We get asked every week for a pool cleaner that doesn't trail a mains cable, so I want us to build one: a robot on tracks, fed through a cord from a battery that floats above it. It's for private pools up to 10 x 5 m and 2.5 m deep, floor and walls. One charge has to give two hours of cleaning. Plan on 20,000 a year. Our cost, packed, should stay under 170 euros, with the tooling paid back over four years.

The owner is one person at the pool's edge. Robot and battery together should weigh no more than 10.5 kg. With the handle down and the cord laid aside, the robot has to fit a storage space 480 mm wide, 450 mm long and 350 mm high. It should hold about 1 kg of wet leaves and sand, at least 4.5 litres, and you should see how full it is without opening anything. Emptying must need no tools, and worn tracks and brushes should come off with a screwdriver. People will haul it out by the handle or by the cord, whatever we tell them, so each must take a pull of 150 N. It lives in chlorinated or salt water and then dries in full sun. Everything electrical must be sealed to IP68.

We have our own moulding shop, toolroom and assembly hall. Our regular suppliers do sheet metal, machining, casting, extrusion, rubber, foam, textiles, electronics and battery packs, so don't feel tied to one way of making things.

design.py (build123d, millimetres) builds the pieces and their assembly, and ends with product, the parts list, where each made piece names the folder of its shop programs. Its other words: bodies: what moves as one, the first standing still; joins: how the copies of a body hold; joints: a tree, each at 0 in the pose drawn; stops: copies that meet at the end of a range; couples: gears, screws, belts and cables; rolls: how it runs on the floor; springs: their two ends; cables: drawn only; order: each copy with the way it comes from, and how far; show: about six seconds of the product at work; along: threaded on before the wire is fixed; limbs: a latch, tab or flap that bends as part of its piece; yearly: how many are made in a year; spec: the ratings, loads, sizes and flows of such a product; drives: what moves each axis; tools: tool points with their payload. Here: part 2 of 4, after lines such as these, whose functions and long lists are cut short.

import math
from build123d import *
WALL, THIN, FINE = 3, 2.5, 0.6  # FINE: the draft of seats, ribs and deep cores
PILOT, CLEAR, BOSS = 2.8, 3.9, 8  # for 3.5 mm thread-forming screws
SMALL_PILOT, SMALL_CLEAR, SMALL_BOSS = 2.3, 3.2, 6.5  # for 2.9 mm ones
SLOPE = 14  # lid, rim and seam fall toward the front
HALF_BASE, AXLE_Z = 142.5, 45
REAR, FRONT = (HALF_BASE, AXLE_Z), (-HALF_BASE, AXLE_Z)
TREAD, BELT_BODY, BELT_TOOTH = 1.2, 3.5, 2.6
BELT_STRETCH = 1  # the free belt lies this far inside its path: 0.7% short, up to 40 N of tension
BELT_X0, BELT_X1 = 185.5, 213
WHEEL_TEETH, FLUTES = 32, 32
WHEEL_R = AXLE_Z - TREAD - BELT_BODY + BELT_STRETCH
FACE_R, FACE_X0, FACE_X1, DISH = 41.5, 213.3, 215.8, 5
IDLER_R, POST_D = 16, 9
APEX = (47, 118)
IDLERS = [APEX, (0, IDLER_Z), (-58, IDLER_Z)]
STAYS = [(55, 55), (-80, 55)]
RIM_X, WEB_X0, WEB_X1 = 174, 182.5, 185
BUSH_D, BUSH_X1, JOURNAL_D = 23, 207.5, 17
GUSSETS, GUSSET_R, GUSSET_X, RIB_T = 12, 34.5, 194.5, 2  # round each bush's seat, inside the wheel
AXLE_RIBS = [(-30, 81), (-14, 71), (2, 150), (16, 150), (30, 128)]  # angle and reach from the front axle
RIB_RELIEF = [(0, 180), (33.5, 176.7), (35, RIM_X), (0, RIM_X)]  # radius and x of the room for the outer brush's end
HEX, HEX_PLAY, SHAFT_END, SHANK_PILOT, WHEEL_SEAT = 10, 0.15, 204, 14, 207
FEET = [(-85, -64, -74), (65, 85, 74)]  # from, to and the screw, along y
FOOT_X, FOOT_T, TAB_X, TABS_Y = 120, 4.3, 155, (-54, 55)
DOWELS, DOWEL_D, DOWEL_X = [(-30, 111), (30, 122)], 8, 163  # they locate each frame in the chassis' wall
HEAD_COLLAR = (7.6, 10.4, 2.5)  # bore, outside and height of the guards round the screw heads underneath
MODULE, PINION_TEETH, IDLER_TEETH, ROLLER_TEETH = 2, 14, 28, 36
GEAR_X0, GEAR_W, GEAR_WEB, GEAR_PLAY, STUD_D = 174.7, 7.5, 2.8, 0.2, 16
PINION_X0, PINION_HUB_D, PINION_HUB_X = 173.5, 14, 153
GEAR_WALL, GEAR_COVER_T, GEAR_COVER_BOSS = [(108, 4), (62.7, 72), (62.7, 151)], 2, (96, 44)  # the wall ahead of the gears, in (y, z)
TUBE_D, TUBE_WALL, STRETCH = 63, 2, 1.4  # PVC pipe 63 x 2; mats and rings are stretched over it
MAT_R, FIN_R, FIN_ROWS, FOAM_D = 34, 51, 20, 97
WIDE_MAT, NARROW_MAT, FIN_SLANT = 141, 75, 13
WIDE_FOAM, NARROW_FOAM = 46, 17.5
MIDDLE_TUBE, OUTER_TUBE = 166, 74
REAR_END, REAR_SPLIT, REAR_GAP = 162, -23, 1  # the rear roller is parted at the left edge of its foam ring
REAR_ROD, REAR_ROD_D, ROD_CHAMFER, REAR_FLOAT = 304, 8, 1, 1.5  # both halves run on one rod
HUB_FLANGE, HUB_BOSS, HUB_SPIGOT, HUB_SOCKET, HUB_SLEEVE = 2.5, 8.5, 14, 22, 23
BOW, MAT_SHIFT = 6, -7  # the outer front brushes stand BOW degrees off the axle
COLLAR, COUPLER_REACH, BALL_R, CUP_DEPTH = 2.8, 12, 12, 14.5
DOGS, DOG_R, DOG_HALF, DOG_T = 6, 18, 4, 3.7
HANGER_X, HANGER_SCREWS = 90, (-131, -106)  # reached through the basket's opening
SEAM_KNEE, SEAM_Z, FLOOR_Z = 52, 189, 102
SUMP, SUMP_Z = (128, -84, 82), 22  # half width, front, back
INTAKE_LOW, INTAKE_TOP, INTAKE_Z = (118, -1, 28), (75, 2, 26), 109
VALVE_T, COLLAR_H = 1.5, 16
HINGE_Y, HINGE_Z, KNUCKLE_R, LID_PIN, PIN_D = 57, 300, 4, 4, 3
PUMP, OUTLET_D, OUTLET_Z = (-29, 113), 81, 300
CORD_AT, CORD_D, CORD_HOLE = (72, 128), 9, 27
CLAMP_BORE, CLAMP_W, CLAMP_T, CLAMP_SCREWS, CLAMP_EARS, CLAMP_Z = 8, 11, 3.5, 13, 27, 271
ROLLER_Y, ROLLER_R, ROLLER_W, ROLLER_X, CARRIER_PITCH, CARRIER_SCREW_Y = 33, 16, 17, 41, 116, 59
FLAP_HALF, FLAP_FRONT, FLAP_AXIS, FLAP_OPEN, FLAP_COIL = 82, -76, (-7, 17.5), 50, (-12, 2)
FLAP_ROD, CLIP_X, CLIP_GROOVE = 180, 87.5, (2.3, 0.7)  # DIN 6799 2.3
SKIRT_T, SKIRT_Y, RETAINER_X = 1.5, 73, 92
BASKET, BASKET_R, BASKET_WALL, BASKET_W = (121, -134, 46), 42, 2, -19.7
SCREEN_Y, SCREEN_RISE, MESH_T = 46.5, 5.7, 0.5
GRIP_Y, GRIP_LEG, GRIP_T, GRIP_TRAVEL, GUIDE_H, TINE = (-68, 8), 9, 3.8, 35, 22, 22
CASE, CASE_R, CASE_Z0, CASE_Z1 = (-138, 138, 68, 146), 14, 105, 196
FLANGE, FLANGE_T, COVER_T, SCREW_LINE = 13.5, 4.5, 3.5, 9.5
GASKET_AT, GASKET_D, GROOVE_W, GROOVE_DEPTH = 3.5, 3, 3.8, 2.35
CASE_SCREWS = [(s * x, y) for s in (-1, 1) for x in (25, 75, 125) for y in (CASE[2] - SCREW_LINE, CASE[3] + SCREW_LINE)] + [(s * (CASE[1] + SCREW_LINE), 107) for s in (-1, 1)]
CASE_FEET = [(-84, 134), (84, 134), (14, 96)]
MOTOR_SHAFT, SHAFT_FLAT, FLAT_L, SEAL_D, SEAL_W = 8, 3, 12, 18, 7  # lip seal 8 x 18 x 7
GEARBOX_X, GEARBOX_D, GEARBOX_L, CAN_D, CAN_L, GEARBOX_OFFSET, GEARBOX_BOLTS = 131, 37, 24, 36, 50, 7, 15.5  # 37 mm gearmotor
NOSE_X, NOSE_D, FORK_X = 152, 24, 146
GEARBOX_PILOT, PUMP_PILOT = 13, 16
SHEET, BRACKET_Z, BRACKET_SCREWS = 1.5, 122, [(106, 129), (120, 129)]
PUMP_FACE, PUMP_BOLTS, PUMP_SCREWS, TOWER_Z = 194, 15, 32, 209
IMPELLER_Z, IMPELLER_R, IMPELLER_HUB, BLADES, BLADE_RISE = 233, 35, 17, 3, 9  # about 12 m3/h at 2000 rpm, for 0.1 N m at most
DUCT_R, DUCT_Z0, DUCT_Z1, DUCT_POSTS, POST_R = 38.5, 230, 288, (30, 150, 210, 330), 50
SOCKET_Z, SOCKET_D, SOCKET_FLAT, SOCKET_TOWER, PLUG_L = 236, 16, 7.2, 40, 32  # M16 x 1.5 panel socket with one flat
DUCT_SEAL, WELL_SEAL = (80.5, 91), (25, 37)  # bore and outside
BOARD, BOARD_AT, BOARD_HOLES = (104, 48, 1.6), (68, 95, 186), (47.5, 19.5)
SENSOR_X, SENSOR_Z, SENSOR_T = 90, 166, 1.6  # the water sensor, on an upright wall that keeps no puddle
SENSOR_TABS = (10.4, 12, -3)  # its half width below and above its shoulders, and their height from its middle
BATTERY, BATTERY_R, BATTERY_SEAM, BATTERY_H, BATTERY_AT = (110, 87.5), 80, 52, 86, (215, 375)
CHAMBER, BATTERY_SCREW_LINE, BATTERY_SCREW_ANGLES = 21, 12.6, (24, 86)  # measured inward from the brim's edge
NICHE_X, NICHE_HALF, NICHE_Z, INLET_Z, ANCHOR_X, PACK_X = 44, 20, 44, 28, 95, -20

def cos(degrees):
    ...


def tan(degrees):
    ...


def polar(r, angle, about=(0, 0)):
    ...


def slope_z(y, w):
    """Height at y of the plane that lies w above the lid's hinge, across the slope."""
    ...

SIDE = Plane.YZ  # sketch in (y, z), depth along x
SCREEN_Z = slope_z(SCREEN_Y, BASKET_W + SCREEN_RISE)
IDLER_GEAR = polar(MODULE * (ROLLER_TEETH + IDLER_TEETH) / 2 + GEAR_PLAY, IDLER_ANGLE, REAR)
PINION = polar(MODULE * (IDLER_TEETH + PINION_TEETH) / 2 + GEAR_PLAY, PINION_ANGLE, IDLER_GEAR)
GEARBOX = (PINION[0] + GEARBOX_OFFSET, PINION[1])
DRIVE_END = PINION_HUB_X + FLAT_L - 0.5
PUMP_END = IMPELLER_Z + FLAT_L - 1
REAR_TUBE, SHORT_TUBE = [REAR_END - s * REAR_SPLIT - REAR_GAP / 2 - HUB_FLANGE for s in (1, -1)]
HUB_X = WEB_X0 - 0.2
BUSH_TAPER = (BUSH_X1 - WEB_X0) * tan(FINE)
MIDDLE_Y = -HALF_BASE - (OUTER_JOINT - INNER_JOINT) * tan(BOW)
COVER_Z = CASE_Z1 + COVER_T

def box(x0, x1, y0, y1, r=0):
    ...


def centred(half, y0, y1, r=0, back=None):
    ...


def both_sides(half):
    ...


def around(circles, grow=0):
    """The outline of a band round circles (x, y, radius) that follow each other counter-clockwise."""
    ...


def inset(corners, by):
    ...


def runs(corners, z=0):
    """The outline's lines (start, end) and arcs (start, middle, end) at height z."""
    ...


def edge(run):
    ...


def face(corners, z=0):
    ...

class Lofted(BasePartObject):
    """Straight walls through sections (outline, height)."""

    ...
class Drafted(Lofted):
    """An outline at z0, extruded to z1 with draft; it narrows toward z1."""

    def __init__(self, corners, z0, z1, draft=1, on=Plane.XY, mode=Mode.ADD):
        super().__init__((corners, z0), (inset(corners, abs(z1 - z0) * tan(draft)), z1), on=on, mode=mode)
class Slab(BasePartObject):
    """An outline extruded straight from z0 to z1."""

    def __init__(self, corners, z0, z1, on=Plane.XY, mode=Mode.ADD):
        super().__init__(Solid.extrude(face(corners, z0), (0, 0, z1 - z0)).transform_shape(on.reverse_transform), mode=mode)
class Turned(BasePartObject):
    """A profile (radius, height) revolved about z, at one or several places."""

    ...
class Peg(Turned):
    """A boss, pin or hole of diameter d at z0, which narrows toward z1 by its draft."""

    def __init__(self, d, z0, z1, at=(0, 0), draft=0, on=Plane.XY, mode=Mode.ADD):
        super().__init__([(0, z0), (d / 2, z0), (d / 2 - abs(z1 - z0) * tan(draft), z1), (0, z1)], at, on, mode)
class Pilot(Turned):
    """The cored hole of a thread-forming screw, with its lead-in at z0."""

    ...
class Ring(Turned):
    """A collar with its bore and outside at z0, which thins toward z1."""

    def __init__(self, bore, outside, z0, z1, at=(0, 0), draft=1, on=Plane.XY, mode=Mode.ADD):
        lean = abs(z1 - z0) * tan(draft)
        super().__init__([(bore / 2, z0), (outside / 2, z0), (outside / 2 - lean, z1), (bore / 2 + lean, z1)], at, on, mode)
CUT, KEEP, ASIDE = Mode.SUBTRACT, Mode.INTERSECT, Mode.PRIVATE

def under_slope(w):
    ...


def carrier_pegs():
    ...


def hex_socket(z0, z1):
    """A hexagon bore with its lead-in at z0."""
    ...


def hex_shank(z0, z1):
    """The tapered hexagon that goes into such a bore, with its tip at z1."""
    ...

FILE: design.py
def make_wheel():
    """z is the distance from the robot's middle."""
    r, root, j, step = WHEEL_R - 0.05, WHEEL_R - BELT_TOOTH - 0.4, JOURNAL_D / 2, 360 / WHEEL_TEETH
    teeth = [polar(radius, step * k + angle) for k in range(WHEEL_TEETH) for radius, angle in ((r, -3.1), (root, -2.1), (root, 2.1), (r, 3.1))]
    low = FACE_X1 - DISH
    with BuildPart() as wheel:
        Drafted(teeth, FACE_X0, BELT_X0 + 0.5, FINE)
        Peg(2 * root - 5, BELT_X0, FACE_X0, draft=FINE, mode=CUT)
        Turned([(0, HUB_X), (j - 0.5 - BUSH_TAPER, HUB_X), (j - BUSH_TAPER, HUB_X + 0.8), (j, BUSH_X1 + 0.3), (13, BUSH_X1 + 0.3), (19, low - 2.8), (root - 2, FACE_X0 - 1), (root - 2, FACE_X0), (FACE_R, FACE_X0),
                (FACE_R - 0.1, FACE_X1, 1.2), (37.5, FACE_X1, 8), (19, low, 20), (0, low)])
        rib = Drafted(box(17, root - 2, -1, 1), FACE_X0, 196, FINE, mode=ASIDE) & Slab([(16, 190), (root, 190), (root, FACE_X0), (19, low - 2), (16, low - 2)], -2, 2, Plane.XZ, ASIDE)
        with PolarLocations(0, 8, 22.5):
            add(rib)
        flute = Solid.revolve(face([(0, -11), (1.6, -9), (3.2, 6, 4), (0, 10)]), 360, Axis.Y).rotate(Axis.Z, -90)
        with PolarLocations(0, FLUTES):
            add(flute.moved(Pos(29, 0, low + 4) * Rot(0, -15, 0)), mode=CUT)
        add(hex_socket(HUB_X, SHAFT_END), mode=CUT)
        Peg(4.3, SHAFT_END, WHEEL_SEAT, mode=CUT)
        Peg(8.6, WHEEL_SEAT, FACE_X1, draft=-1, mode=CUT)
    return wheel.part


def make_bush():
    r, bore = BUSH_D / 2 + 0.04, JOURNAL_D / 2 + 0.15
    with BuildPart() as bush:
        Turned([(bore - BUSH_TAPER, WEB_X0), (r - 0.6 - BUSH_TAPER, WEB_X0), (r - 22.5 * tan(FINE), WEB_X0 + 1), (r, BUSH_X1 - 1.5), (13.5, BUSH_X1 - 1.5), (13.5, BUSH_X1), (bore + 0.5, BUSH_X1), (bore, BUSH_X1 - 0.5)])
    return bush.part


def spool(r, bore, half, wall=2.2):
    """Section of a roller with rim, web and hub, drafted from its middle."""
    lean = half * tan(0.6)
    upper = [(bore, 0), (bore + lean, half - 0.4), (bore + lean + 0.4, half), (bore + wall, half), (bore + wall + 2 * lean, wall / 2), (r - wall - 2 * lean, wall / 2), (r - wall, half), (r - lean - 0.5, half), (r - lean, half - 0.5), (r, 0)]
    return upper + [(a, -b) for a, b in reversed(upper) if b]


def make_idler():
    with BuildPart() as idler:
        Turned(spool(IDLER_R, POST_D / 2 + 0.15, 13))
    return idler.part


def frame_outlines():
    ring = around([(*REAR, 42.5), (*APEX, 22), (-HALF_BASE - 1, AXLE_Z + 2, 44.5)])
    cap = around([(*IDLER_GEAR, 33.6), (*PINION, 19.6), (66, 145, 8), (51, 141, 6), (52, 112, 6), (70, 62, 6)])
    return ring, cap


def gear_wall(ahead, behind):
    """A strip along the wall that closes the gears' room toward the front."""
    return [(y + behind, z) for y, z in GEAR_WALL] + [(y - ahead, z) for y, z in reversed(GEAR_WALL)]


def make_right_frame():
    r, low = STUD_D / 2, SUMP_Z - FOOT_T
    spoke = lambda reach: box(BUSH_D / 2 + 1, reach, -RIB_T / 2, RIB_T / 2)
    radial = lambda at, angle: Plane(SIDE.location * Pos(*at) * Rot(0, 0, angle))
    with BuildPart() as frame:
        for outline in frame_outlines():
            Lofted((outline, RIM_X), (inset(outline, 0.25), WEB_X1 - 2), (inset(outline, 1.6), WEB_X1), on=SIDE)
        add([Drafted(inset(outline, THIN), RIM_X, WEB_X0, on=SIDE, mode=ASIDE) for outline in frame_outlines()], mode=CUT)
        Drafted(gear_wall(1.3, 1.3), WEB_X0, RIM_X, on=SIDE)
        Peg(BUSH_D + 6, WEB_X1, BUSH_X1 - 1.5, [REAR, FRONT], 1, SIDE)
        add([Drafted(spoke(GUSSET_R), WEB_X1, GUSSET_X, on=radial(at, 360 * k / GUSSETS), mode=ASIDE) for at in (REAR, FRONT) for k in range(GUSSETS)])  # gussets and ribs keep the wheels square against the belt's pull
        relief = Turned(RIB_RELIEF, FRONT, SIDE, ASIDE)
        add([Drafted(spoke(reach), WEB_X0, RIM_X, FINE, radial(FRONT, angle), ASIDE) - relief for angle, reach in AXLE_RIBS])
        Peg(BUSH_D, BUSH_X1 - 1.5, WEB_X0, [REAR, FRONT], FINE, SIDE, CUT)
        for y0, y1, screw_y in FEET:  # feet under the sump, each with a gusset
            Lofted((box(y0, y1, low - 0.55, SUMP_Z + 0.55), WEB_X0), (box(screw_y - 7, screw_y + 7, low, SUMP_Z), SUMP[0]), on=SIDE)
            Slab([(SUMP[0], screw_y - 7), (SUMP[0], screw_y + 7), (FOOT_X - 5.5, screw_y + 5.7, 6), (FOOT_X - 5.5, screw_y - 5.7, 6)], low, SUMP_Z)
            Lofted((box(screw_y - 1.6, screw_y + 1.6, SUMP_Z - 1, SUMP_Z + 22), WEB_X0), (box(screw_y - 1, screw_y + 1, SUMP_Z - 1, SUMP_Z + 6), SUMP[0] + 1), on=SIDE)
            Peg(HEAD_COLLAR[0], low, SUMP_Z - WALL, (FOOT_X, screw_y), mode=CUT)
            Peg(CLEAR, low, SUMP_Z, (FOOT_X, screw_y), mode=CUT)
        Lofted((box(-46, -6, SUMP_Z, SUMP_Z + 3.6), WEB_X0), (box(-42, -8, SUMP_Z + 0.6, SUMP_Z + 3), SUMP[0] + 0.4), on=SIDE)  # strut against the sump
        for y in TABS_Y:
            Lofted((box(y - 8, y + 8, FLOOR_Z - 4, FLOOR_Z + 0.2), WEB_X0), (box(y - 6.5, y + 6.5, FLOOR_Z - WALL, FLOOR_Z), TAB_X + 12), (box(y - 5, y + 5, FLOOR_Z - WALL, FLOOR_Z), TAB_X - 5.5), on=SIDE)
            Peg(CLEAR, FLOOR_Z - 5, FLOOR_Z, (TAB_X, y), mode=CUT)
        Turned([(0, WEB_X0), (DOWEL_D / 2 + 0.15, WEB_X0), (DOWEL_D / 2 - 0.05, DOWEL_X + 1), (DOWEL_D / 2 - 1, DOWEL_X), (0, DOWEL_X)], DOWELS, SIDE)
        Peg(3.6, WEB_X1, DOWEL_X + THIN, DOWELS, FINE, SIDE, CUT)
        Peg(CLEAR, WEB_X0, WEB_X1, IDLERS + STAYS, on=SIDE, mode=CUT)
        Turned([(POST_D / 2, WEB_X1), (POST_D / 2 + 2, WEB_X1), (POST_D / 2 + 1.8, WEB_X1 + 3), (POST_D / 2 + 0.4, WEB_X1 + 3)], STAYS, SIDE)  # seats for the plate's stays
        Peg(STUD_D, WEB_X0, RIM_X, IDLER_GEAR, FINE, SIDE)  # the idler gear's stud, ribbed behind the web
        Peg(STUD_D, WEB_X1, WEB_X1 + 4, IDLER_GEAR, 1, SIDE)
        for angle in range(0, 360, 60):
            Drafted(box(r - 1, 18, -1, 1), WEB_X1, WEB_X1 + 4, on=radial(IDLER_GEAR, angle))
        Turned([(3.6, RIM_X + THIN), (r - 2.6, RIM_X + THIN), (r - 2.3, WEB_X1 + 4), (0, WEB_X1 + 4), (0, WEB_X1), (3.4, WEB_X1)], IDLER_GEAR, SIDE, CUT)
        Peg(BOSS, WEB_X0, RIM_X, GEAR_COVER_BOSS, 1, SIDE)
        Pilot(RIM_X, WEB_X0 + 0.5, [IDLER_GEAR, GEAR_COVER_BOSS], on=SIDE)
    return frame.part


def make_left_frame():
    with BuildPart() as frame:
        add(make_right_frame().mirror(Plane.YZ))
    return frame.part


def make_gear_cover():
    """In (y, z). It keeps grit and fingers out of the gears, and the idler gear on its stud."""
    with BuildPart() as cover:
        for outline in frame_outlines():
            Slab(outline, 0, GEAR_COVER_T)
        Slab([(GEAR_WALL[0][0], 0), (200, 0), (200, PINION[1]), (GEAR_WALL[2][0], PINION[1]), *reversed(GEAR_WALL[:2])], 0, GEAR_COVER_T, mode=KEEP)
        Peg(JOURNAL_D + 1, 0, GEAR_COVER_T, REAR, mode=CUT)
        Peg(MODULE * (PINION_TEETH + 2) + 1.5, 0, GEAR_COVER_T, PINION, mode=CUT)
        Peg(CLEAR, 0, GEAR_COVER_T, [IDLER_GEAR, GEAR_COVER_BOSS], mode=CUT)
        Peg(5, 0, GEAR_COVER_T, (GEAR_WALL[0][0] + 4, 7.5), mode=CUT)  # water and silt drain here
    return cover.part


def make_right_plate():
    back = FACE_X0 - 1.6
    with BuildPart() as plate:
        Drafted(around([(*REAR, FACE_R), (*APEX, 19.5), (*FRONT, FACE_R)]), FACE_X0, FACE_X1, 5, SIDE)
        Peg(2 * FACE_R + 2, FACE_X0, FACE_X1, [REAR, FRONT], on=SIDE, mode=CUT)
        for s in (-1, 1):  # blunt horns at the wheels
            Slab(box(s * (HALF_BASE - 19), s * 200, -5, AXLE_Z), 210, 220, SIDE, CUT)
        Slab(box(-200, -HALF_BASE + 6, AXLE_Z, 120), 210, 220, SIDE, CUT)
        Slab(box(HALF_BASE + 1, 200, AXLE_Z, 120), 210, 220, SIDE, CUT)
        Slab([(42, 0), (58, 19, 3), (90, 19, 3), (101, 0)], 210, 220, SIDE, CUT)  # notch that lets grit out
        Peg(2 * (IDLER_R - BELT_STRETCH) - 0.6, FACE_X0, back, IDLERS, 10, SIDE)
        Turned([(0, FACE_X1 - 1.6), (13.5, FACE_X1 - 1.6, 3), (17, FACE_X1), (0, FACE_X1)], IDLERS, SIDE, CUT)
        Peg(POST_D - 0.5, WEB_X1, FACE_X0, IDLERS + STAYS, -0.55, SIDE)
        Pilot(WEB_X1, back - 1, IDLERS + STAYS, on=SIDE)
        Turned([(0, FACE_X1 - 1), (2, FACE_X1 - 1), (3, FACE_X1), (0, FACE_X1)], (0, 65), SIDE, CUT)  # dimple of the gate
        for y0, z0, y1, z1 in ((-77, 54, 52, 56), (46, 55, 48, 99), (-30, 20, -28, 55)):  # ribs
            Drafted(box(y0, y1, z0, z1), FACE_X0, FACE_X0 - 8, on=SIDE)
    return plate.part


def make_left_plate():
    with BuildPart() as plate:
        add(make_right_plate().mirror(Plane.YZ))
    return plate.part


def gear_face(teeth, backlash=0.3):
    """Involute teeth of 20 degrees, one of them on +x."""
    pitch = MODULE * teeth / 2
    base, root, tip = pitch * cos(20), pitch - 1.25 * MODULE, pitch + MODULE
    involute = lambda r: math.degrees(math.sqrt(max(r * r / base / base - 1, 0)) - math.acos(min(base / r, 1)))
    half = lambda r: 90 / teeth - math.degrees(backlash / 4 / pitch) + involute(pitch) - involute(r)
    start, edges = max(base, root + 0.3), []
    for k in range(teeth):
        at = lambda r, side, k=k: polar(r, 360 * k / teeth + side * half(r))
        radii = [start, (start + tip) / 2, tip]
        edges += [Edge.make_line(at(root, -1), at(start, -1)), Edge.make_three_point_arc(*[at(r, -1) for r in radii]), Edge.make_line(at(tip, -1), at(tip, 1)),
                  Edge.make_three_point_arc(*[at(r, 1) for r in reversed(radii)]), Edge.make_line(at(start, 1), at(root, 1)), Edge.make_line(at(root, 1), at(root, -1, k + 1))]
    return Face(Wire(edges))


def webbed_gear(teeth, hub_r):
    rim = MODULE * (teeth / 2 - 1.25) - 2.8
    with BuildPart() as gear:
        extrude(gear_face(teeth), GEAR_W)
        for z0, z1 in ((0, (GEAR_W - GEAR_WEB) / 2), (GEAR_W, (GEAR_W + GEAR_WEB) / 2)):
            Turned([(hub_r, z0), (rim, z0), (rim - 0.3, z1), (hub_r + 0.3, z1)], mode=CUT)
    return gear.part


def make_roller_gear():
    """One hexagon drives a half of the rear roller, the other its wheel."""
    inner, outer, groove = REAR_END + HUB_FLANGE + HUB_BOSS - HUB_SOCKET + REAR_FLOAT - GEAR_X0, SHAFT_END - GEAR_X0, (GEAR_W - GEAR_WEB) / 2
    with BuildPart() as gear:
        add(webbed_gear(ROLLER_TEETH, BUSH_D / 2 - 1))
        for z0, z1 in ((0, groove), (GEAR_W, GEAR_W - groove)):
            Peg(JOURNAL_D, z0, z1, draft=2, mode=CUT)
        add([hex_shank(groove, inner), hex_shank(GEAR_W - groove, outer)])
        Pilot(outer, outer - SHANK_PILOT)
        Peg(4.6, inner, outer - SHANK_PILOT, draft=FINE, mode=CUT)
    return gear.part


def make_idler_gear():
    with BuildPart() as gear:
        add(webbed_gear(IDLER_TEETH, STUD_D / 2 + 3))
        Turned([(0, 0), (STUD_D / 2 + 0.12, 0), (STUD_D / 2 + 0.12, GEAR_W - 0.5), (STUD_D / 2 + 0.6, GEAR_W), (0, GEAR_W)], mode=CUT)
    return gear.part


def flatted(z0, z1, play=0, draft=0):
    """A motor shaft's end with its two flats, or its seat, which widens toward z0."""
    wider = (z1 - z0) * tan(draft)
    flats = [Drafted(box(s * (SHAFT_FLAT + play + wider), s * 9, -9, 9), z0, z1, -draft, mode=ASIDE) for s in (-1, 1)]
    return Peg(MOTOR_SHAFT + 2 * (play + wider), z0, z1, draft=draft, mode=ASIDE) - flats


def make_pinion():
    """Its long hub reaches through the chassis' wall to the motor's shaft."""
    end, seat = PINION_HUB_X - PINION_X0, DRIVE_END - PINION_X0
    with BuildPart() as pinion:
        extrude(gear_face(PINION_TEETH), GEAR_W)
        Ring(13.6, 17.2, GEAR_W, THIN, mode=CUT)
        Peg(PINION_HUB_D, 0, end, draft=FINE)
        add(flatted(end, seat, 0.03, FINE), mode=CUT)
        Peg(4.3, seat, seat + THIN, mode=CUT)
        Peg(8.6, seat + THIN, GEAR_W, draft=-FINE, mode=CUT)
    return pinion.part


# ---------------------------------------------------------------- brush rollers


def make_rear_shaft():
    r, end = REAR_ROD_D / 2, REAR_ROD / 2
    with BuildPart() as shaft:
        Turned([(0, -end), (r - ROD_CHAMFER, -end), (r, ROD_CHAMFER - end), (r, end - ROD_CHAMFER), (r - ROD_CHAMFER, end), (0, end)])
    return shaft.part


def roller_tube(length):
    with BuildPart() as tube:
        with BuildSketch():
            Circle(TUBE_D / 2)
            Circle(TUBE_D / 2 - TUBE_WALL, mode=CUT)
        extrude(amount=length / 2, both=True)
    return tube.part


def make_rear_tube():
    return roller_tube(REAR_TUBE)


def make_short_tube():
    return roller_tube(SHORT_TUBE)


def make_middle_tube():
    return roller_tube(MIDDLE_TUBE)


def make_outer_tube():
    return roller_tube(OUTER_TUBE)


def hub_rim():
    """Section of a hub's flange and spigot, from the top of the flange round to its underside."""
    r = TUBE_D / 2 - TUBE_WALL - 0.03
    return [(TUBE_D / 2 - 0.05, HUB_FLANGE), (TUBE_D / 2, 0), (r, 0), (r - 0.15, 0.8 - HUB_SPIGOT), (r - 0.7, -HUB_SPIGOT), (r - 2.3, -HUB_SPIGOT), (r - 2.6, 0)]


def rod_seat(top):
    """The bore of a hub's sleeve, which takes the rear roller's rod."""
    r = REAR_ROD_D / 2 + 0.1
    return Turned([(0, top), (r + 0.6, top), (r + 0.11, top - 0.5), (r, 0.8 - HUB_SLEEVE), (r + 0.8, -HUB_SLEEVE), (0, -HUB_SLEEVE)], mode=ASIDE)


def make_hub():
    """Closes a roller tube, whose end is at z = 0, and takes a hexagon."""
    j, top = JOURNAL_D / 2, HUB_FLANGE + HUB_BOSS
    floor = top - HUB_SOCKET
    with BuildPart() as hub:
        Turned([(0, top), (j - 0.6, top), (j - 0.09, top - 0.5), (j, HUB_FLANGE), *hub_rim(), (j, 0), (j - 0.2, floor - 1), (6.6, floor - 3), (6.5, -HUB_SLEEVE), (0, -HUB_SLEEVE)])
        with PolarLocations(0, 6):
            Drafted(box(j - 1, TUBE_D / 2 - 3.5, -1, 1), 0, floor)
        with PolarLocations(19, 6, 30):  # the roller floods and drains through these
            Peg(11, -1, HUB_FLANGE, mode=CUT)
        add([hex_socket(top, floor), rod_seat(floor)], mode=CUT)
    return hub.part


def make_cup_hub():
    """Closes a roller tube, and takes a coupler's ball and dogs; in the rear roller its sleeve runs on the rod."""
    floor, r, half = HUB_FLANGE - CUP_DEPTH, BALL_R + 0.12, DOG_T / 2 + 0.15
    with BuildPart() as hub:
        Turned([(0, HUB_FLANGE), *hub_rim(), (r + 2.6, 0), (r + 2.4, floor - THIN), (6.6, floor - THIN), (6.5, -HUB_SLEEVE), (0, -HUB_SLEEVE)])
        with PolarLocations(0, DOGS):
            Drafted(box(r, DOG_R + 3, -half - 2.4, half + 2.4, 1), 0, floor - THIN, FINE)
            Drafted(box(DOG_R + 2, TUBE_D / 2 - 3.5, -1, 1), 0, floor)
        with PolarLocations(21, DOGS, 180 / DOGS):  # the roller floods and drains through these
            Peg(8, -1, HUB_FLANGE, mode=CUT)
        Turned([(0, floor), (r, floor), (r + 0.15, HUB_FLANGE - 0.8), (r + 0.9, HUB_FLANGE), (0, HUB_FLANGE)], mode=CUT)
        slot = box(0, DOG_R + 0.5, -half, half)
        with PolarLocations(0, DOGS):
            Lofted((slot, floor), (inset(slot, -0.15), HUB_FLANGE - 0.8), (inset(slot, -0.8), HUB_FLANGE), mode=CUT)
        add(rod_seat(floor), mode=CUT)
    return hub.part


def make_idle_coupler():
    """Its hexagon sits in a wheel or hub; its ball carries one end of an outer brush, and lets it turn at its own speed."""
    shank, z, apex = SHAFT_END - HUB_X, -COUPLER_REACH, BALL_R / cos(25)
    on_flank = lambda height: (apex - abs(height) * tan(25), z + height)
    with BuildPart() as coupler:
        add(hex_shank(0, shank))
        Turned([(0, 0), (10, 0), on_flank(6.5), (apex, z, BALL_R), on_flank(-5.2), (8.9, z - 5.2), (8.7, z + 3), (7.5, z + 7), (7.4, -COLLAR), (0, -COLLAR)])
        Pilot(shank, shank - SHANK_PILOT)
        Peg(4, -COLLAR, shank - SHANK_PILOT, draft=1, mode=CUT)
    return coupler.part


def make_coupler():
    """The same with crowned dogs, which drive the brush at its angle."""
    middle = box(BALL_R - 2.5, DOG_R, -DOG_T / 2, DOG_T / 2)
    end = inset(middle, DOG_HALF * tan(BOW + 1))
    with BuildPart() as coupler:
        add(make_idle_coupler())
        with PolarLocations(0, DOGS):
            Lofted((end, -COUPLER_REACH - DOG_HALF), (middle, -COUPLER_REACH), (end, DOG_HALF - COUPLER_REACH))
    return coupler.part


def hanger_bosses():
    return [(y - MIDDLE_Y, 0) for y in HANGER_SCREWS]

def make_hanger():
    """Carries the middle front brush; z is its axis, y points up."""
    top, half, bore = FLOOR_Z - AXLE_Z, HUB_BOSS / 2 - 0.5, JOURNAL_D / 2 + 0.15
    (near, _), (far, _) = hanger_bosses()
    with BuildPart() as hanger:
        Slab([(-12, -12, 11), (11, -12, 11), (near + 1, top - 9, 3), (far - 2, top - 9), (far - 2, top), (-8, top)], -1.5, 1.5)
        Turned([(0, -half), (12.3, -half), (12.5, 0), (12.3, half), (0, half)])
        Peg(7.5, -top, 10 - top, hanger_bosses(), on=Plane.XZ)
        Pilot(-top, 10 - top, hanger_bosses(), on=Plane.XZ)
        Turned([(0, -half), (bore + 0.5, -half), (bore, 0.5 - half), (bore, half - 0.5), (bore + 0.5, half), (0, half)], mode=CUT)
    return hanger.part


def fin(length, slant):
    """A blade that stands on the mat along +x."""
    root, tip = centred(0.95, -length / 2, length / 2), centred(0.5, -length / 2, length / 2)
    return Lofted((root, MAT_R - 1.2), (tip, FIN_R - 0.1), on=Plane.YZ, mode=ASIDE).solid().rotate(Axis.X, slant)


def mat(length, rows, tabs):
    """A strip that is wrapped round its tube; the tabs of one edge are pulled into the loops of the other, and keep it stretched.
    rows: for even and odd rows, each blade's place along the mat, length, slant and turn about the roller. tabs: their places."""
    step, half, gap, seam, top = 360 / FIN_ROWS, length / 2, 1.1, -5.2, MAT_R + 8
    tab = [(seam - 2, -3.5), (-0.7, -3.5), (-0.7, -8), (1.8, -8), (1.8, 8), (-0.7, 8), (-0.7, 3.5), (seam - 2, 3.5)]
    window = [(max(y, seam + gap / 2), z) for y, z, _ in inset(tab, -gap)]
    places = [SIDE.location * Pos(0, z) for z in tabs]
    with BuildPart() as brush:  # moulded in its wrapped shape, with a gap round each tab, and not flat
        Peg(2 * MAT_R, -half, half)
        add([fin(size, slant).moved(Rot(0, 0, step * k + turn) * Pos(0, 0, z)) for k in range(1, FIN_ROWS) for z, size, slant, turn in rows[k % 2]])
        add([fin(b - a - 26, 0).moved(Pos(0, 0, (a + b) / 2)) for a, b in zip(tabs, tabs[1:])])
        for place in places:
            Drafted(box(seam + gap / 2, -seam, -11.4, 11.4, 3), MAT_R - 2, top, on=Plane(place))
            Drafted(window, MAT_R - 4, top, -1, Plane(place), CUT)
        Drafted(box(seam, seam + gap, -length, length), MAT_R - 4, top, -1, SIDE, CUT)
        for place, z in zip(places, tabs):
            Drafted(box(seam - 2, 0.5, -3.5, 3.5), MAT_R - 5, MAT_R + 0.4, on=Plane(place))
            Drafted(tab[2:6], MAT_R - 5, top, on=Plane(place))
            Slab([(top - 1, z - 4), (FIN_R - 1, z - 3.7, 3.5), (FIN_R - 1, z + 3.7, 3.5), (top - 1, z + 4)], -1.4, 0.3, Plane.XZ)  # to pull it by
        Peg(TUBE_D - STRETCH, -half, half, mode=CUT)
    return brush.part


def make_wide_mat():
    quarter = WIDE_MAT / 3
    even = [(k * quarter, quarter - 2.5, 4 * (-1) ** k, 0) for k in (-1, 0, 1)]
    odd = [(k * quarter, quarter - 2.5, 8 * k, 0) for k in (-0.5, 0.5)] + [(k * quarter, quarter / 2 - 2, -4 * k / abs(k), 0) for k in (-1.25, 1.25)]
    return mat(WIDE_MAT, [even, odd], [k * quarter for k in (-1, 0, 1)])


def narrow_mat(hand):
    half, slant = NARROW_MAT / 2, hand * FIN_SLANT
    even = [(k * half, half - 1, slant, 0) for k in (-0.5, 0.5)]
    odd = [(0, half - 1, slant, 0)] + [(k * half, half / 2 - 1, slant, -math.copysign(3.5, k) * hand) for k in (-0.75, 0.75)]
    return mat(NARROW_MAT, [even, odd], [k * half for k in (-0.5, 0.5)])


def make_right_mat():
    return narrow_mat(1)


def make_left_mat():
    return narrow_mat(-1)


def foam_ring(width):
    with BuildPart() as ring:
        with BuildSketch():
            Circle(FOAM_D / 2)
            Circle((TUBE_D - STRETCH) / 2, mode=CUT)
        extrude(amount=width / 2, both=True)
    return ring.part


def make_wide_foam():
    return foam_ring(WIDE_FOAM)


def make_narrow_foam():
    return foam_ring(NARROW_FOAM)


# ---------------------------------------------------------------- underside


def carrier_section(wall=0):
    r = ROLLER_R - 1.5 - wall
    return [(ROLLER_Y - r - 0.3, SUMP_Z), (ROLLER_Y - r, ROLLER_R - r, r - 0.2), (ROLLER_Y + r, ROLLER_R - r, r - 0.2), (ROLLER_Y + r + 0.3, SUMP_Z)]


def carrier_bays():
    """The closed stretches of a carrier, between its rollers."""
    near, far, end = ROLLER_X - ROLLER_W / 2 - 0.5, ROLLER_X + ROLLER_W / 2 + 0.5, CARRIER_PITCH / 2 - 0.5
    return [(-end, -far), (-near, near), (far, end)]


def carrier_hollows():
    return [Slab(carrier_section(2.3), x0, x1, SIDE, ASIDE) & Drafted(box(x0 + 2.3, x1 - 2.3, 0, 60), SUMP_Z, 0, FINE, mode=ASIDE) for x0, x1 in carrier_bays()]


def make_carrier():
    end, rail, under, (bore, outside, height) = CARRIER_PITCH / 2 - 0.5, ROLLER_Y + ROLLER_R + 0.6, SUMP_Z - THIN, HEAD_COLLAR
    with BuildPart() as carrier:
        for x0, x1 in carrier_bays():
            taper = Drafted(box(x0, x1, 0, 60), SUMP_Z, 0, FINE, mode=ASIDE)
            add(Slab(carrier_section(), x0, x1, SIDE, ASIDE) & taper)
            Slab(box(x0, x1, rail - 4, rail + 1), under, SUMP_Z)
        Drafted(centred(end, rail, rail + 2.2), SUMP_Z, under - 5)
        Slab(centred(30, rail + 1, rail + 6, 0, 2), under, SUMP_Z)
        Slab(centred(14, rail + 1, CARRIER_SCREW_Y + 6, 0, 5), under, SUMP_Z)
        for s in (-1, 1):
            Drafted(box(s * 11.8, s * 14, rail + 1, CARRIER_SCREW_Y + 1), under, under - 5)
        Ring(bore, outside, under, under - height, (0, CARRIER_SCREW_Y))
        add(carrier_hollows(), mode=CUT)
        for s in (-1, 1):
            Peg(4, s * 27.5, s * end, (ROLLER_Y, ROLLER_R), on=SIDE, mode=CUT)
            Drafted(box(s * (ROLLER_X - ROLLER_W / 2 - 4.5), s * (ROLLER_X + ROLLER_W / 2 + 4.5), ROLLER_Y - 4.5, ROLLER_Y + 4.5), 0, 6, mode=CUT)  # water and grit drain beside each roller
        Peg(CLEAR, under, SUMP_Z, (0, CARRIER_SCREW_Y), mode=CUT)
        Peg(4.2, under, SUMP_Z, carrier_pegs(), mode=CUT)
    return carrier.part


def make_intake_roller():
    with BuildPart() as roller:
        Turned(spool(ROLLER_R, 2.12, ROLLER_W / 2))
    return roller.part


def make_flap():
    y, z = FLAP_AXIS
    top, reach = SUMP_Z - 0.2, 6.3
    heel = polar(reach, math.degrees(math.asin((SUMP_Z - z) / reach)) - FLAP_OPEN, FLAP_AXIS)
    with BuildPart() as flap:
        Drafted(centred(FLAP_HALF, FLAP_FRONT, y - 4.5, 8, 0), top, top - 3.5)
        Drafted(centred(FLAP_HALF - 2, FLAP_FRONT + 2, y, 6, 0), top - 3.5, top - 2, mode=CUT)
        for s in (-1, 1):
            Peg(7.4, s * (FLAP_HALF - 8), s * (FLAP_HALF + 0.4), FLAP_AXIS, on=SIDE)
            Slab(box(y - 6, y, z, z + 3.5), s * (FLAP_HALF - 8), s * (FLAP_HALF - 0.5), SIDE)
        Slab([(y - 14, top - 2), (y - 6, z - 4.2), (heel[0], z - 4.2), heel, (y + 2, heel[1]), (y + 2, z - 1.8), (y - 2, z - 1.8), (y - 2, top - 1.5), (y - 6, top - 1)], 20, 24, SIDE)  # heel, the stop
        Peg(PIN_D + 0.25, -FLAP_HALF - 1, FLAP_HALF + 1, FLAP_AXIS, on=SIDE, mode=CUT)
        Turned([(0, top - 1.4), (3, top - 1.4), (4, top - 2), (0, top - 2)], (0, -40), mode=CUT)  # dimple of the gate
    return flap.part


def make_flap_rod():
    with BuildPart() as rod:
        Peg(PIN_D, -FLAP_ROD / 2, FLAP_ROD / 2)
        for s in (-1, 1):
            Turned(box(CLIP_GROOVE[0] / 2, PIN_D, s * CLIP_X, s * (CLIP_X + CLIP_GROOVE[1])), mode=CUT)
    return rod.part


def flap_spring_tips():
    y = FLAP_AXIS[0]
    return [(FLAP_COIL[0] + 0.5, y - 20, SUMP_Z - 2.45), (FLAP_COIL[1] - 0.5, y + 5, SUMP_Z - 0.25)]


def make_flap_spring():
    with BuildPart() as spring:
        Turned(box(1.8, 2.6, *FLAP_COIL), FLAP_AXIS, SIDE)
        for tip, angle in zip(flap_spring_tips(), (-100, -20)):
            root = Vector(tip[0], *polar(2.2, angle, FLAP_AXIS))
            Peg(0.76, 0, (Vector(tip) - root).length, on=Plane(root, z_dir=Vector(tip) - root))
    return spring.part


def make_skirt():
    low, knee = SUMP_Z - SKIRT_T, SUMP[2] + 3
    with BuildPart() as skirt:
        Slab([(66, SUMP_Z), (knee, SUMP_Z, 4), (103, 8), (102, 6.9), (knee - 0.5, low, THIN), (66, low)], -130, 130, SIDE)
        Slab(both_sides([(110, 66, 0), (110, 87, 0), (127, 87, 0), (127, 110, 0)]), 0, 30, mode=KEEP)
        Peg(3.95, 15, 25, [(x, SKIRT_Y) for x in (-45, 0, 45)], mode=CUT)
        Peg(7, 15, 25, [(s * RETAINER_X, SKIRT_Y) for s in (-1, 1)], mode=CUT)
    return skirt.part


def make_retainer():
    """Clamps the skirt; its collar stops on the chassis, and x points outward."""
    under, window = 0.2 - THIN, [(13, -4, 2.9), (19, -4, 0.5), (19, 4, 0.5), (13, 4, 2.9)]
    with BuildPart() as retainer:
        Slab(box(-9, 21.5, -7, 7, 2), 0.2, under)
        Drafted(inset(window, -1.5), under, under - 1.5)
        Drafted(window, under - 1.5, 1, mode=CUT)
        Peg(6.8, 0, SKIRT_T)
        Peg(CLEAR, -THIN, SKIRT_T, mode=CUT)
    return retainer.part


# ---------------------------------------------------------------- basket

BASKET_TOP = 290  # the height at which BASKET is measured


def basket_form(wall=0):
    return Drafted(inset(centred(*BASKET, BASKET_R, 4), wall), BASKET_TOP, INTAKE_Z + wall, mode=ASIDE)


def basket_lean(z):
    return (BASKET_TOP - z) * tan(1)


def side_windows():
    under = lambda y: slope_z(y, BASKET_W) - 27
    columns = [(-88, -33), (-28, 27)]
    return [box(a, b, 122, 165, 2) for a, b in columns] + [[(a, 170, 2), (b, 170, 2), (b, under(b), 2), (a, under(a), 2)] for a, b in columns]


def end_windows(columns, top):
    middle = (122 + top) / 2
    return [box(s * a, s * b, z0, z1, 2) for s in (-1, 1) for a, b in columns for z0, z1 in ((122, middle - 2.5), (middle + 2.5, top))]


def grip_legs():
    return [(GRIP_Y[0], GRIP_Y[0] + GRIP_LEG), (GRIP_Y[1] - GRIP_LEG, GRIP_Y[1])]


def guide_foot(y):
    return round(slope_z(y, BASKET_W)) - GUIDE_H


GRIP_X = BASKET[0] + 0.4
CATCH_W = -36  # the top of the rib that the screen's tab hooks under


def grip_slots():
    return [Drafted(box(s * (GRIP_X - 0.2), s * (GRIP_X + GRIP_T + 0.2), y0 - 0.2, y1 + 0.2), guide_foot(y0), 280, -FINE, mode=ASIDE) for s in (-1, 1) for y0, y1 in grip_legs()]


def make_basket():
    half, front, back = BASKET
    floor = INTAKE_Z + BASKET_WALL
    with BuildPart() as basket:
        add(basket_form())
        for s in (-1, 1):
            for y0, y1 in grip_legs():  # guides of the handles
                Drafted(box(s * (half - 2.5), s * (GRIP_X + GRIP_T + 2.5), y0 - 2.8, y1 + 2.8), 275, guide_foot(y0), FINE)
        add(basket_form(BASKET_WALL), mode=CUT)
        add(under_slope(BASKET_W), mode=KEEP)
        add(grip_slots(), mode=CUT)
        for s in (-1, 1):
            ear = [(SCREEN_Y - 10, slope_z(SCREEN_Y - 10, BASKET_W) - 3), (back - 0.5, SCREEN_Z - 9), (SCREEN_Y + 3.8, SCREEN_Z - 2), (SCREEN_Y + 3.8, SCREEN_Z + 3.8, 3.5), (SCREEN_Y - 4, SCREEN_Z + 3.8, 3.5)]
            Slab(ear, s * (half - 2), s * (half + 2), SIDE)
            Peg(PIN_D, s * (half - 3), s * (half + 3), (SCREEN_Y, SCREEN_Z), on=SIDE, mode=CUT)
            for window in side_windows():
                Slab(window, s * (half - 8), s * half, SIDE, CUT)
        for window in end_windows([(17, 45), (49, 76)], 212):
            Slab(window, -front - 8, -front, Plane.XZ, CUT)
        for window in end_windows([(2.5, 51), (56, 104)], 255):
            Slab(window, -back, 8 - back, Plane.XZ, CUT)
        z = slope_z(front, CATCH_W)
        for x in (-7, 0, 7):  # catches for the screen's tab
            Slab([(front + 2, z + 1.5), (front - 1, z - 1.5), (front - 1, z - 2.5), (front + 2, z - 2.5)], x - 1.5, x + 1.5, SIDE)
        Drafted(inset(inlet_outline(), -BASKET_WALL), floor, INTAKE_Z + COLLAR_H)
        Drafted(inlet_outline(), INTAKE_Z, INTAKE_Z + COLLAR_H, mode=CUT)
    return basket.part


def inlet_outline():
    return centred(*INTAKE_TOP, 4)


def make_inlet_valve():
    """A duckbill: the flow opens its lips, and they fall shut on the dirt. Flange and bead hold it in the basket's collar."""
    half, y0, y1 = INTAKE_TOP
    middle, foot, neck = (y0 + y1) / 2, inset(inlet_outline(), 0.05), COLLAR_H + 0.2
    skins = [(foot, 0), (inset(foot, neck * tan(1)), neck), (centred(half - 5, middle - 2, middle + 2, 1.8), 60), (centred(half - 5.2, middle - 1.9, middle + 1.9, 1.8), 66)]
    with BuildPart() as valve:
        Lofted(*skins)
        Slab(inset(foot, -WALL), -VALVE_T, 0)
        Lofted((inset(foot, -0.5), neck), (inset(foot, 1), neck + 3))
        Lofted(*[(inset(outline, VALVE_T), z or -VALVE_T) for outline, z in skins], mode=CUT)
    return valve.part


def mesh(outline):
    with BuildPart() as cloth:
        Slab(outline, 0, MESH_T)
    return cloth.part


SIDE_MESH = [(-90.5, 117, 2), (33, 117, 2), (33, slope_z(33, BASKET_W) - 21, 2), (-90.5, slope_z(-90.5, BASKET_W) - 21, 2)]
FRONT_MESH, REAR_MESH = centred(79, 117, 217, 2), centred(109, 117, 260, 2)


def make_side_mesh():
    return mesh(SIDE_MESH)


def make_front_mesh():
    return mesh(FRONT_MESH)


def make_rear_mesh():
    return mesh(REAR_MESH)


SCREEN_FRONT = (BASKET[1] - SCREEN_Y) / cos(SLOPE) - SCREEN_RISE * tan(SLOPE)  # along the slope, from the screen's hinge
SCREEN_TAB = SCREEN_FRONT - 6.3
SCREEN_FIELD = centred(107, SCREEN_FRONT + 13, -16, 30, 2)
TOP_MESH = inset(SCREEN_FIELD, -4)


def make_top_mesh():
    return mesh(TOP_MESH)


def make_screen():
    half, low = BASKET[0], -SCREEN_RISE
    top, cross = low + THIN, SCREEN_FRONT / 2 - 1
    hook = CATCH_W - BASKET_W + low - 2.9
    outer = centred(half + 2.4, SCREEN_FRONT - 4.3, -1.5, BASKET_R + 2.4, 0)
    with BuildPart() as screen:
        Slab(outer, low, top)
        skirt = Drafted(outer, low, low - 6, 0.6, mode=ASIDE) - Drafted(inset(outer, 2), low, low - 7, -0.6, mode=ASIDE)
        add([skirt & Drafted(box(s * 13, s * 130, -220, -128), low, low - 8, mode=ASIDE) for s in (-1, 1)])
        for s in (-1, 1):
            Slab(box(s * (half - 0.5), s * 130, -128, 0), low, top, mode=CUT)
            Slab(box(s * (half - 2.3), s * 130, -15, 0), low, top, mode=CUT)
        panes = Slab(SCREEN_FIELD, low, top, mode=ASIDE) - [Slab(box(x - 2.5, x + 2.5, -220, 0), low, top, mode=ASIDE) for x in (-54, 0, 54)] - Slab(centred(120, cross - 2.5, cross + 2.5), low, top, mode=ASIDE)
        add(panes - Peg(24, low, top, [(0, SCREEN_FRONT + 19), (-104, -19), (104, -19)], mode=ASIDE), mode=CUT)
        for s in (-1, 1):
            Peg(7.4, s * (half - 12), s * (half - 2.3), on=SIDE)
            Slab([(0, 3.7), (-9, top), (-9, low), (-1.5, low), (0, -3.7)], s * (half - 12), s * (half - 2.3), SIDE)
            Peg(PIN_D + 0.2, s * (half - 13), s * half, on=SIDE, mode=CUT)
        Slab(centred(12, SCREEN_TAB - 1.9, SCREEN_FRONT), low, top)
        Slab([(SCREEN_TAB - 1.9, low), (SCREEN_TAB - 0.3, low), (SCREEN_TAB - 0.15, hook), (SCREEN_TAB + 1.3, hook), (SCREEN_TAB - 0.3, hook - 4), (SCREEN_TAB - 1.5, hook - 4)], -10, 10, SIDE)
        Slab(centred(10.3, SCREEN_TAB - 0.3, SCREEN_TAB + 2), low, top, mode=CUT)
    return screen.part


def grip_barbs():
    """The outer edge of each leg, the way it faces, and the height of its barb."""
    return [(y, s, guide_foot(legs[0]) - GRIP_TRAVEL) for y, s, legs in zip(GRIP_Y, (-1, 1), grip_legs())]


def make_grip():
    """A handle of the basket, in (y, z), pushed down. Its forked ends snap through the guides."""
    under = lambda y: slope_z(y, BASKET_W)

    def leg(y, s, stop):
        fork = [(0, 0), (1.2, 0), (1.2, -1), (-1, -7), (-2.5, -7), (-2.5, TINE + 1, 1.2), (-5.5, TINE + 1, 1.2), (-5.5, -7), (1 - GRIP_LEG, -7), (-GRIP_LEG, -4)]
        bar, inner = y + 2.5 * s, y - GRIP_LEG * s
        return [(bar, under(bar) + 10, 4), (bar, under(bar)), (y, under(y)), *[(y + s * a, stop + b, *r) for a, b, *r in fork], (inner, under(inner))]

    front, rear = [leg(*barb) for barb in grip_barbs()]
    outline = front + rear[::-1]
    flutes = [[(y0 + 2.5, stop + TINE + 5), (y1 - 2.5, stop + TINE + 5), (y1 - 2.5, under(y1 - 2.5) + 7.5), (y0 + 2.5, under(y0 + 2.5) + 7.5)] for (y0, y1), (_, _, stop) in zip(grip_legs(), grip_barbs())]
    middle, reach = sum(GRIP_Y) / 2, (GRIP_Y[1] - GRIP_Y[0]) / 2 - GRIP_LEG + 1.5
    ribs = [middle + y for y in (-reach, -9, 0, 9, reach)]
    flutes += [[(a + 0.8, under(a + 0.8) + 2.5), (b - 0.8, under(b - 0.8) + 2.5), (b - 0.8, under(b - 0.8) + 7.5), (a + 0.8, under(a + 0.8) + 7.5)] for a, b in zip(ribs, ribs[1:])]
    with BuildPart() as grip:
        Lofted((inset(outline, 0.04), -GRIP_T / 2), (outline, 0), (inset(outline, 0.04), GRIP_T / 2))
        for s in (-1, 1):  # fluted on both faces, so that one piece serves both sides
            for flute in flutes:
                Drafted(flute, s * GRIP_T / 2, s * (GRIP_T / 2 - 1), 5, mode=CUT)
    return grip.part


# ---------------------------------------------------------------- motor block


def case_outline(grow=0):
    return inset(box(*CASE, CASE_R), -grow)


def case_form(wall=0):
    return Drafted(case_outline(WALL - wall), CASE_Z1, CASE_Z0 + wall, mode=ASIDE)


def groove(outline, z):
    """The gasket's groove round a room with that outline."""
    return Slab(inset(outline, -GASKET_AT - GROOVE_W / 2), z - GROOVE_DEPTH, z, mode=ASIDE) - Slab(inset(outline, GROOVE_W / 2 - GASKET_AT), z - GROOVE_DEPTH, z, mode=ASIDE)


BEARING_X = NOSE_X - SEAL_W - 5.5


def make_case():
    floor, wall_x, seal = CASE_Z0 + WALL, CASE[1], NOSE_X - SEAL_W
    brackets = [(s * x, y) for s in (-1, 1) for x, y in BRACKET_SCREWS]
    nose = [(0, wall_x - 3), (NOSE_D / 2 + 0.2, wall_x - 3), (NOSE_D / 2, NOSE_X - 0.6), (NOSE_D / 2 - 0.6, NOSE_X), (0, NOSE_X)]
    seats = [(0, wall_x - 3), (6.9, wall_x - 3), (7, BEARING_X), (7.98, BEARING_X), (7.98, seal), (SEAL_D / 2, seal), (SEAL_D / 2, NOSE_X - 0.6), (SEAL_D / 2 + 0.4, NOSE_X), (0, NOSE_X)]
    with BuildPart() as case:
        add(case_form())
        Drafted(inset(box(*CASE, 8), -FLANGE), CASE_Z1, CASE_Z1 - FLANGE_T)
        for s in (-1, 1):
            Turned([(r, s * x) for r, x in nose], PINION, SIDE)
        add([case_form(WALL), groove(case_outline(), CASE_Z1)], mode=CUT)
        for s in (-1, 1):
            Turned([(r, s * x) for r, x in seats], PINION, SIDE, CUT)
        Peg(CLEAR, CASE_Z1 - FLANGE_T, CASE_Z1, CASE_SCREWS, mode=CUT)
        Peg(BOSS + 0.5, floor, CASE_Z0 + 13.5, CASE_FEET, 1)
        Pilot(CASE_Z0, CASE_Z0 + 11, CASE_FEET)
        Peg(BOSS + 0.5, floor, BRACKET_Z, brackets, 1)
        Pilot(BRACKET_Z, floor + 1, brackets)
        x = GEARBOX_X - GEARBOX_L - CAN_L + 10
        cradles = [Drafted(box(s * x, s * (x - 2.4), GEARBOX[0] - 10, GEARBOX[0] + 10), floor, floor + 8, mode=ASIDE) for s in (-1, 1)]
        add([cradle - Peg(CAN_D + 0.4, -GEARBOX_X, GEARBOX_X, GEARBOX, on=SIDE, mode=ASIDE) for cradle in cradles])
        low, high, shoulder = SENSOR_TABS
        foot = SENSOR_Z + shoulder
        lip = CASE[2] + (CASE_Z1 - foot) * tan(1) + SENSOR_T - 0.04
        slot = Drafted(box(SENSOR_X - high - 0.15, SENSOR_X + high + 0.15, CASE[2] - 4, lip), foot, foot + 9, -FINE, mode=ASIDE)
        rails = [Drafted(box(SENSOR_X + s * (low - 0.3), SENSOR_X + s * (high + 2.3), CASE[2] - 0.7, CASE[2] + 4.4), floor, foot + 8, FINE, mode=ASIDE) for s in (-1, 1)]
        add([rail - slot for rail in rails])  # they press the water sensor to the wall
    return case.part


def panel_hole(z0, z1, at=(0, 0), on=Plane.XY):
    """For an M16 fitting, which its flat keeps from turning."""
    return Peg(SOCKET_D + 0.3, z0, z1, at, on=on, mode=ASIDE) & Slab(box(at[0] - SOCKET_D, at[0] + SOCKET_FLAT + 0.15, at[1] - SOCKET_D, at[1] + SOCKET_D), z0, z1, on, ASIDE)


def board_screws():
    return [(BOARD_AT[0] + s * BOARD_HOLES[0], BOARD_AT[1] + t * BOARD_HOLES[1]) for s in (-1, 1) for t in (-1, 1)]


def duct_posts():
    return [polar(POST_R, angle, PUMP) for angle in DUCT_POSTS]


def pump_tower(wall=0):
    return Drafted(inset(box(PUMP[0] - 42, PUMP[0] + 42, PUMP[1] - 32, PUMP[1] + 32, 30), wall), CASE_Z1, TOWER_Z - wall, 2, mode=ASIDE)


def make_case_cover():
    plate, top, seat = PUMP_FACE + SHEET, TOWER_Z + 1 + 2 * SEAL_W, PUMP_PILOT / 2 + 0.03
    bosses = [(PUMP[0] + s * PUMP_SCREWS, PUMP[1]) for s in (-1, 1)]
    with BuildPart() as cover:
        Drafted(inset(box(*CASE, 8), -FLANGE), CASE_Z1, COVER_Z)
        add(pump_tower())
        Peg(SOCKET_TOWER, CASE_Z1, SOCKET_Z, CORD_AT, 1.5)
        Peg(SEAL_D + 7, TOWER_Z, top, PUMP, 1)
        add([pump_tower(WALL), Peg(SOCKET_TOWER - 2 * WALL, CASE_Z1, SOCKET_Z - WALL, CORD_AT, 1.5, mode=ASIDE), panel_hole(SOCKET_Z - WALL, SOCKET_Z, CORD_AT)], mode=CUT)
        Peg(PUMP_PILOT + 5.4, TOWER_Z - WALL, plate, PUMP, 1)  # takes the motor's spigot, in line with the two seals
        Turned([(0, plate), (seat + 0.5, plate), (seat, plate + 0.5), (seat, plate + 3.2), (seat - 0.3, plate + 3.2), (seat - 0.4, TOWER_Z - 2), (6, TOWER_Z - 2),
                (6, TOWER_Z + 1), (SEAL_D / 2, TOWER_Z + 1), (SEAL_D / 2, top - 0.6), (SEAL_D / 2 + 0.4, top), (0, top)], PUMP, mode=CUT)
        Peg(BOSS, TOWER_Z - WALL, plate, bosses, 1)
        Pilot(plate, TOWER_Z - THIN, bosses)
        rim = inset(box(*CASE, 8), -SCREW_LINE)  # stiffens the flange between its screws
        add(Drafted(inset(rim, -1.2), COVER_Z, COVER_Z + 7, mode=ASIDE) - Drafted(inset(rim, 1.2), COVER_Z, COVER_Z + 7, -1, mode=ASIDE))
        Peg(7.6, COVER_Z, CASE_Z1 + 12, CASE_SCREWS, 1)
        Pilot(CASE_Z1, CASE_Z1 + 10, CASE_SCREWS)
        Peg(BOSS + 0.6, COVER_Z, DUCT_Z0, duct_posts(), 0.6)
        Pilot(DUCT_Z0, DUCT_Z0 - 12, duct_posts())
        Peg(4.4, CASE_Z1, DUCT_Z0 - 12 - THIN, duct_posts(), 1, mode=CUT)
        Peg(SMALL_BOSS, CASE_Z1, BOARD_AT[2], board_screws(), 1)
        Pilot(BOARD_AT[2], CASE_Z1, board_screws(), SMALL_PILOT)
        for x, y in ((CASE[0] + 1.3, 110), (CASE[1] - 1.3, 110)):  # lugs that centre the cover in the case
            Drafted(box(x - 1, x + 1, y - 14, y + 14), CASE_Z1, CASE_Z1 - 4, 4)
        for y in (CASE[2] + 1.3, CASE[3] - 1.3):
            Drafted(box(-5, 17, y - 1, y + 1), CASE_Z1, CASE_Z1 - 4, 4)
    return cover.part


def gasket(outline):
    """An O-ring at its free size; it is squeezed between the floor of its groove and the cover, at z = 0."""
    line = Wire([edge(run) for run in runs(inset(outline, -GASKET_AT), -GROOVE_DEPTH / 2)])
    with BuildPart() as ring:
        with BuildSketch(Plane(line @ 0, z_dir=line % 0)):
            Circle(GASKET_D / 2)
        sweep(path=line)
    return ring.part


def make_case_gasket():
    return gasket(case_outline())


def gearbox_bolts():
    return [polar(GEARBOX_BOLTS, angle, GEARBOX) for angle in (0, 120, 240)]


BRACKET_FOOT, BEND_R = (GEARBOX_X - 31, 118, 140), 1.5  # how far the foot reaches along x, and where it begins and ends along y


def bracket_plate():
    """The upright part of the gearmotor's bracket in (y, z); the foot's bend starts on its step."""
    y0, y1, z0, z1, step = GEARBOX[0] - 17.5, BRACKET_FOOT[2], GEARBOX[1] - 18.5, GEARBOX[1] + 18.5, BRACKET_Z + SHEET + BEND_R
    return [(y0, z0, 4), (BRACKET_FOOT[1] - 3, z0, 2), (BRACKET_FOOT[1] - 3, step + 2, 1), (BRACKET_FOOT[1], step + 2, 1), (BRACKET_FOOT[1], step), (y1, step), (y1, z1 - 12, 4), (y1 - 24, z1, 4), (y0, z1, 4)]


def make_drive_bracket():
    x, outer = GEARBOX_X + SHEET, BEND_R + SHEET
    bend = [(x, BRACKET_Z + outer), (x, BRACKET_Z, outer), (BRACKET_FOOT[0], BRACKET_Z), (BRACKET_FOOT[0], BRACKET_Z + SHEET), (GEARBOX_X, BRACKET_Z + SHEET, BEND_R), (GEARBOX_X, BRACKET_Z + outer)]
    with BuildPart() as bracket:
        Slab(bracket_plate(), GEARBOX_X, x, SIDE)
        add(Slab(bend, -BRACKET_FOOT[2], -BRACKET_FOOT[1], Plane.XZ, ASIDE) & Slab(box(BRACKET_FOOT[0], x + 3, *BRACKET_FOOT[1:], 2), 100, 140, mode=ASIDE))
        Peg(GEARBOX_PILOT + 0.2, GEARBOX_X, x, PINION, on=SIDE, mode=CUT)
        Peg(3.4, GEARBOX_X, x, gearbox_bolts(), on=SIDE, mode=CUT)
        Peg(4.2, BRACKET_Z, BRACKET_Z + SHEET, BRACKET_SCREWS, mode=CUT)
    return bracket.part


def make_left_bracket():
    with BuildPart() as bracket:
        add(make_drive_bracket().mirror(Plane.YZ))
    return bracket.part


def pump_plate_outline():
    return centred(PUMP_SCREWS + 6, -15, 15, 12)


def make_pump_plate():
    with BuildPart() as plate:
        Slab(pump_plate_outline(), 0, SHEET)
        Peg(PUMP_PILOT + 0.2, 0, SHEET, mode=CUT)
        Peg(4.5, 0, SHEET, [(s * PUMP_BOLTS, 0) for s in (-1, 1)], mode=CUT)
        Peg(4, 0, SHEET, [(s * PUMP_SCREWS, 0) for s in (-1, 1)], mode=CUT)
    return plate.part


def blade_section(angle, r0, r1, under, over):
    """A radial cut through the left-handed screw surface of an impeller blade."""
    z = 2 + BLADE_RISE * angle / 100
    return Wire.make_polygon([(*polar(r0, -angle), z - under), (*polar(r1, -angle), z - under), (*polar(r1, -angle), z + over), (*polar(r0, -angle), z + over)])


def under_blade():
    """The room between an impeller blade and the hub's foot."""
    return Solid.make_loft([blade_section(angle, 5, IMPELLER_R + 3, 30, 0) for angle in range(0, 101, 20)])


def make_impeller():
    top = IMPELLER_HUB
    blade = Solid.make_loft([blade_section(angle, 6, IMPELLER_R, 1, 1) for angle in range(0, 101, 20)])
    root = Peg(15.7, 0, top, draft=-FINE, mode=ASIDE) & under_blade()  # below a blade the hub is drafted the other way
    with BuildPart() as impeller:
        Turned([(0, 0), (7.8, 0), (7.6, top, 0.8), (0, top)])
        with PolarLocations(0, BLADES):
            add(blade)
            add(root)
        add(flatted(0, PUMP_END - IMPELLER_Z, 0.03, FINE), mode=CUT)
        Peg(4.3, 0, top, mode=CUT)
        Peg(8.6, top - 3, top, draft=-1, mode=CUT)
    return impeller.part


def make_duct():
    r, top = DUCT_R, DUCT_Z1 - DUCT_Z0
    bore = IMPELLER_R + 1
    with BuildPart() as duct:
        Turned([(r + 1.5, 0), (DUCT_SEAL[1] / 2, 0), (DUCT_SEAL[1] / 2, WALL), (r + 1.5, WALL), (r + 0.1, WALL + 3), (r - 0.3, top - 14.5), (r - 1.2, top - 12.4), (r - 1.2, top - 11.1), (r - 0.35, top - 10.4), (r - 0.45, top - 1), (r - 1.3, top), (bore - 0.55, top), (bore, 7, 6), (bore + 1.6, 1.5)])
        Drafted(box(r - 1.5, r + 1.6, -1.7, 1.7), WALL, top - 10.5, FINE)  # key against the swirl's torque on the grille
        with Locations(*[Rot(0, 0, angle) for angle in DUCT_POSTS]):
            Slab([(r + 2.5, -6), (POST_R + 5, -5, 4.5), (POST_R + 5, 5, 4.5), (r + 2.5, 6)], 0, WALL)
        Peg(CLEAR, 0, WALL, [polar(POST_R, angle) for angle in DUCT_POSTS], mode=CUT)
    return duct.part


def make_board():
    with BuildPart() as board:
        Slab(centred(BOARD[0] / 2, -BOARD[1] / 2, BOARD[1] / 2), 0, BOARD[2])
        Peg(3.2, 0, BOARD[2], [(s * BOARD_HOLES[0], t * BOARD_HOLES[1]) for s in (-1, 1) for t in (-1, 1)], mode=CUT)
    return board.part


# ---------------------------------------------------------------- floating battery


def oval(less=0):
    return inset(centred(BATTERY[0], -BATTERY[1], BATTERY[1], BATTERY_R), less)


def chamber(grow=0):
    return oval(CHAMBER - grow)


def battery_bosses():
    """The places of the screws round the brim, with x pointing outward."""
    x, y = BATTERY[0] - BATTERY_R, BATTERY[1] - BATTERY_R
    return [Pos(s * x, t * y) * Rot(0, 0, t * (90 + s * (angle - 90))) * Pos(BATTERY_R - BATTERY_SCREW_LINE, 0) for s in (-1, 1) for t in (-1, 1) for angle in BATTERY_SCREW_ANGLES]


def battery_screws():
    return [(place.position.X, place.position.Y) for place in battery_bosses()]


def niche(wall=0):
    """Shelters the cord's plug, under the brim."""
    return Drafted(inset(box(NICHE_X, BATTERY[0] - 12, -NICHE_HALF, NICHE_HALF, 3), wall * (tan(1) - 1)), NICHE_Z + wall, 0, -1, mode=ASIDE)


def battery_tub(wall=0):
    return Drafted(chamber(THIN - wall), BATTERY_SEAM, wall, mode=ASIDE) - niche(wall)


def anchor_bosses():
    return [(ANCHOR_X, s * CLAMP_SCREWS) for s in (-1, 1)]
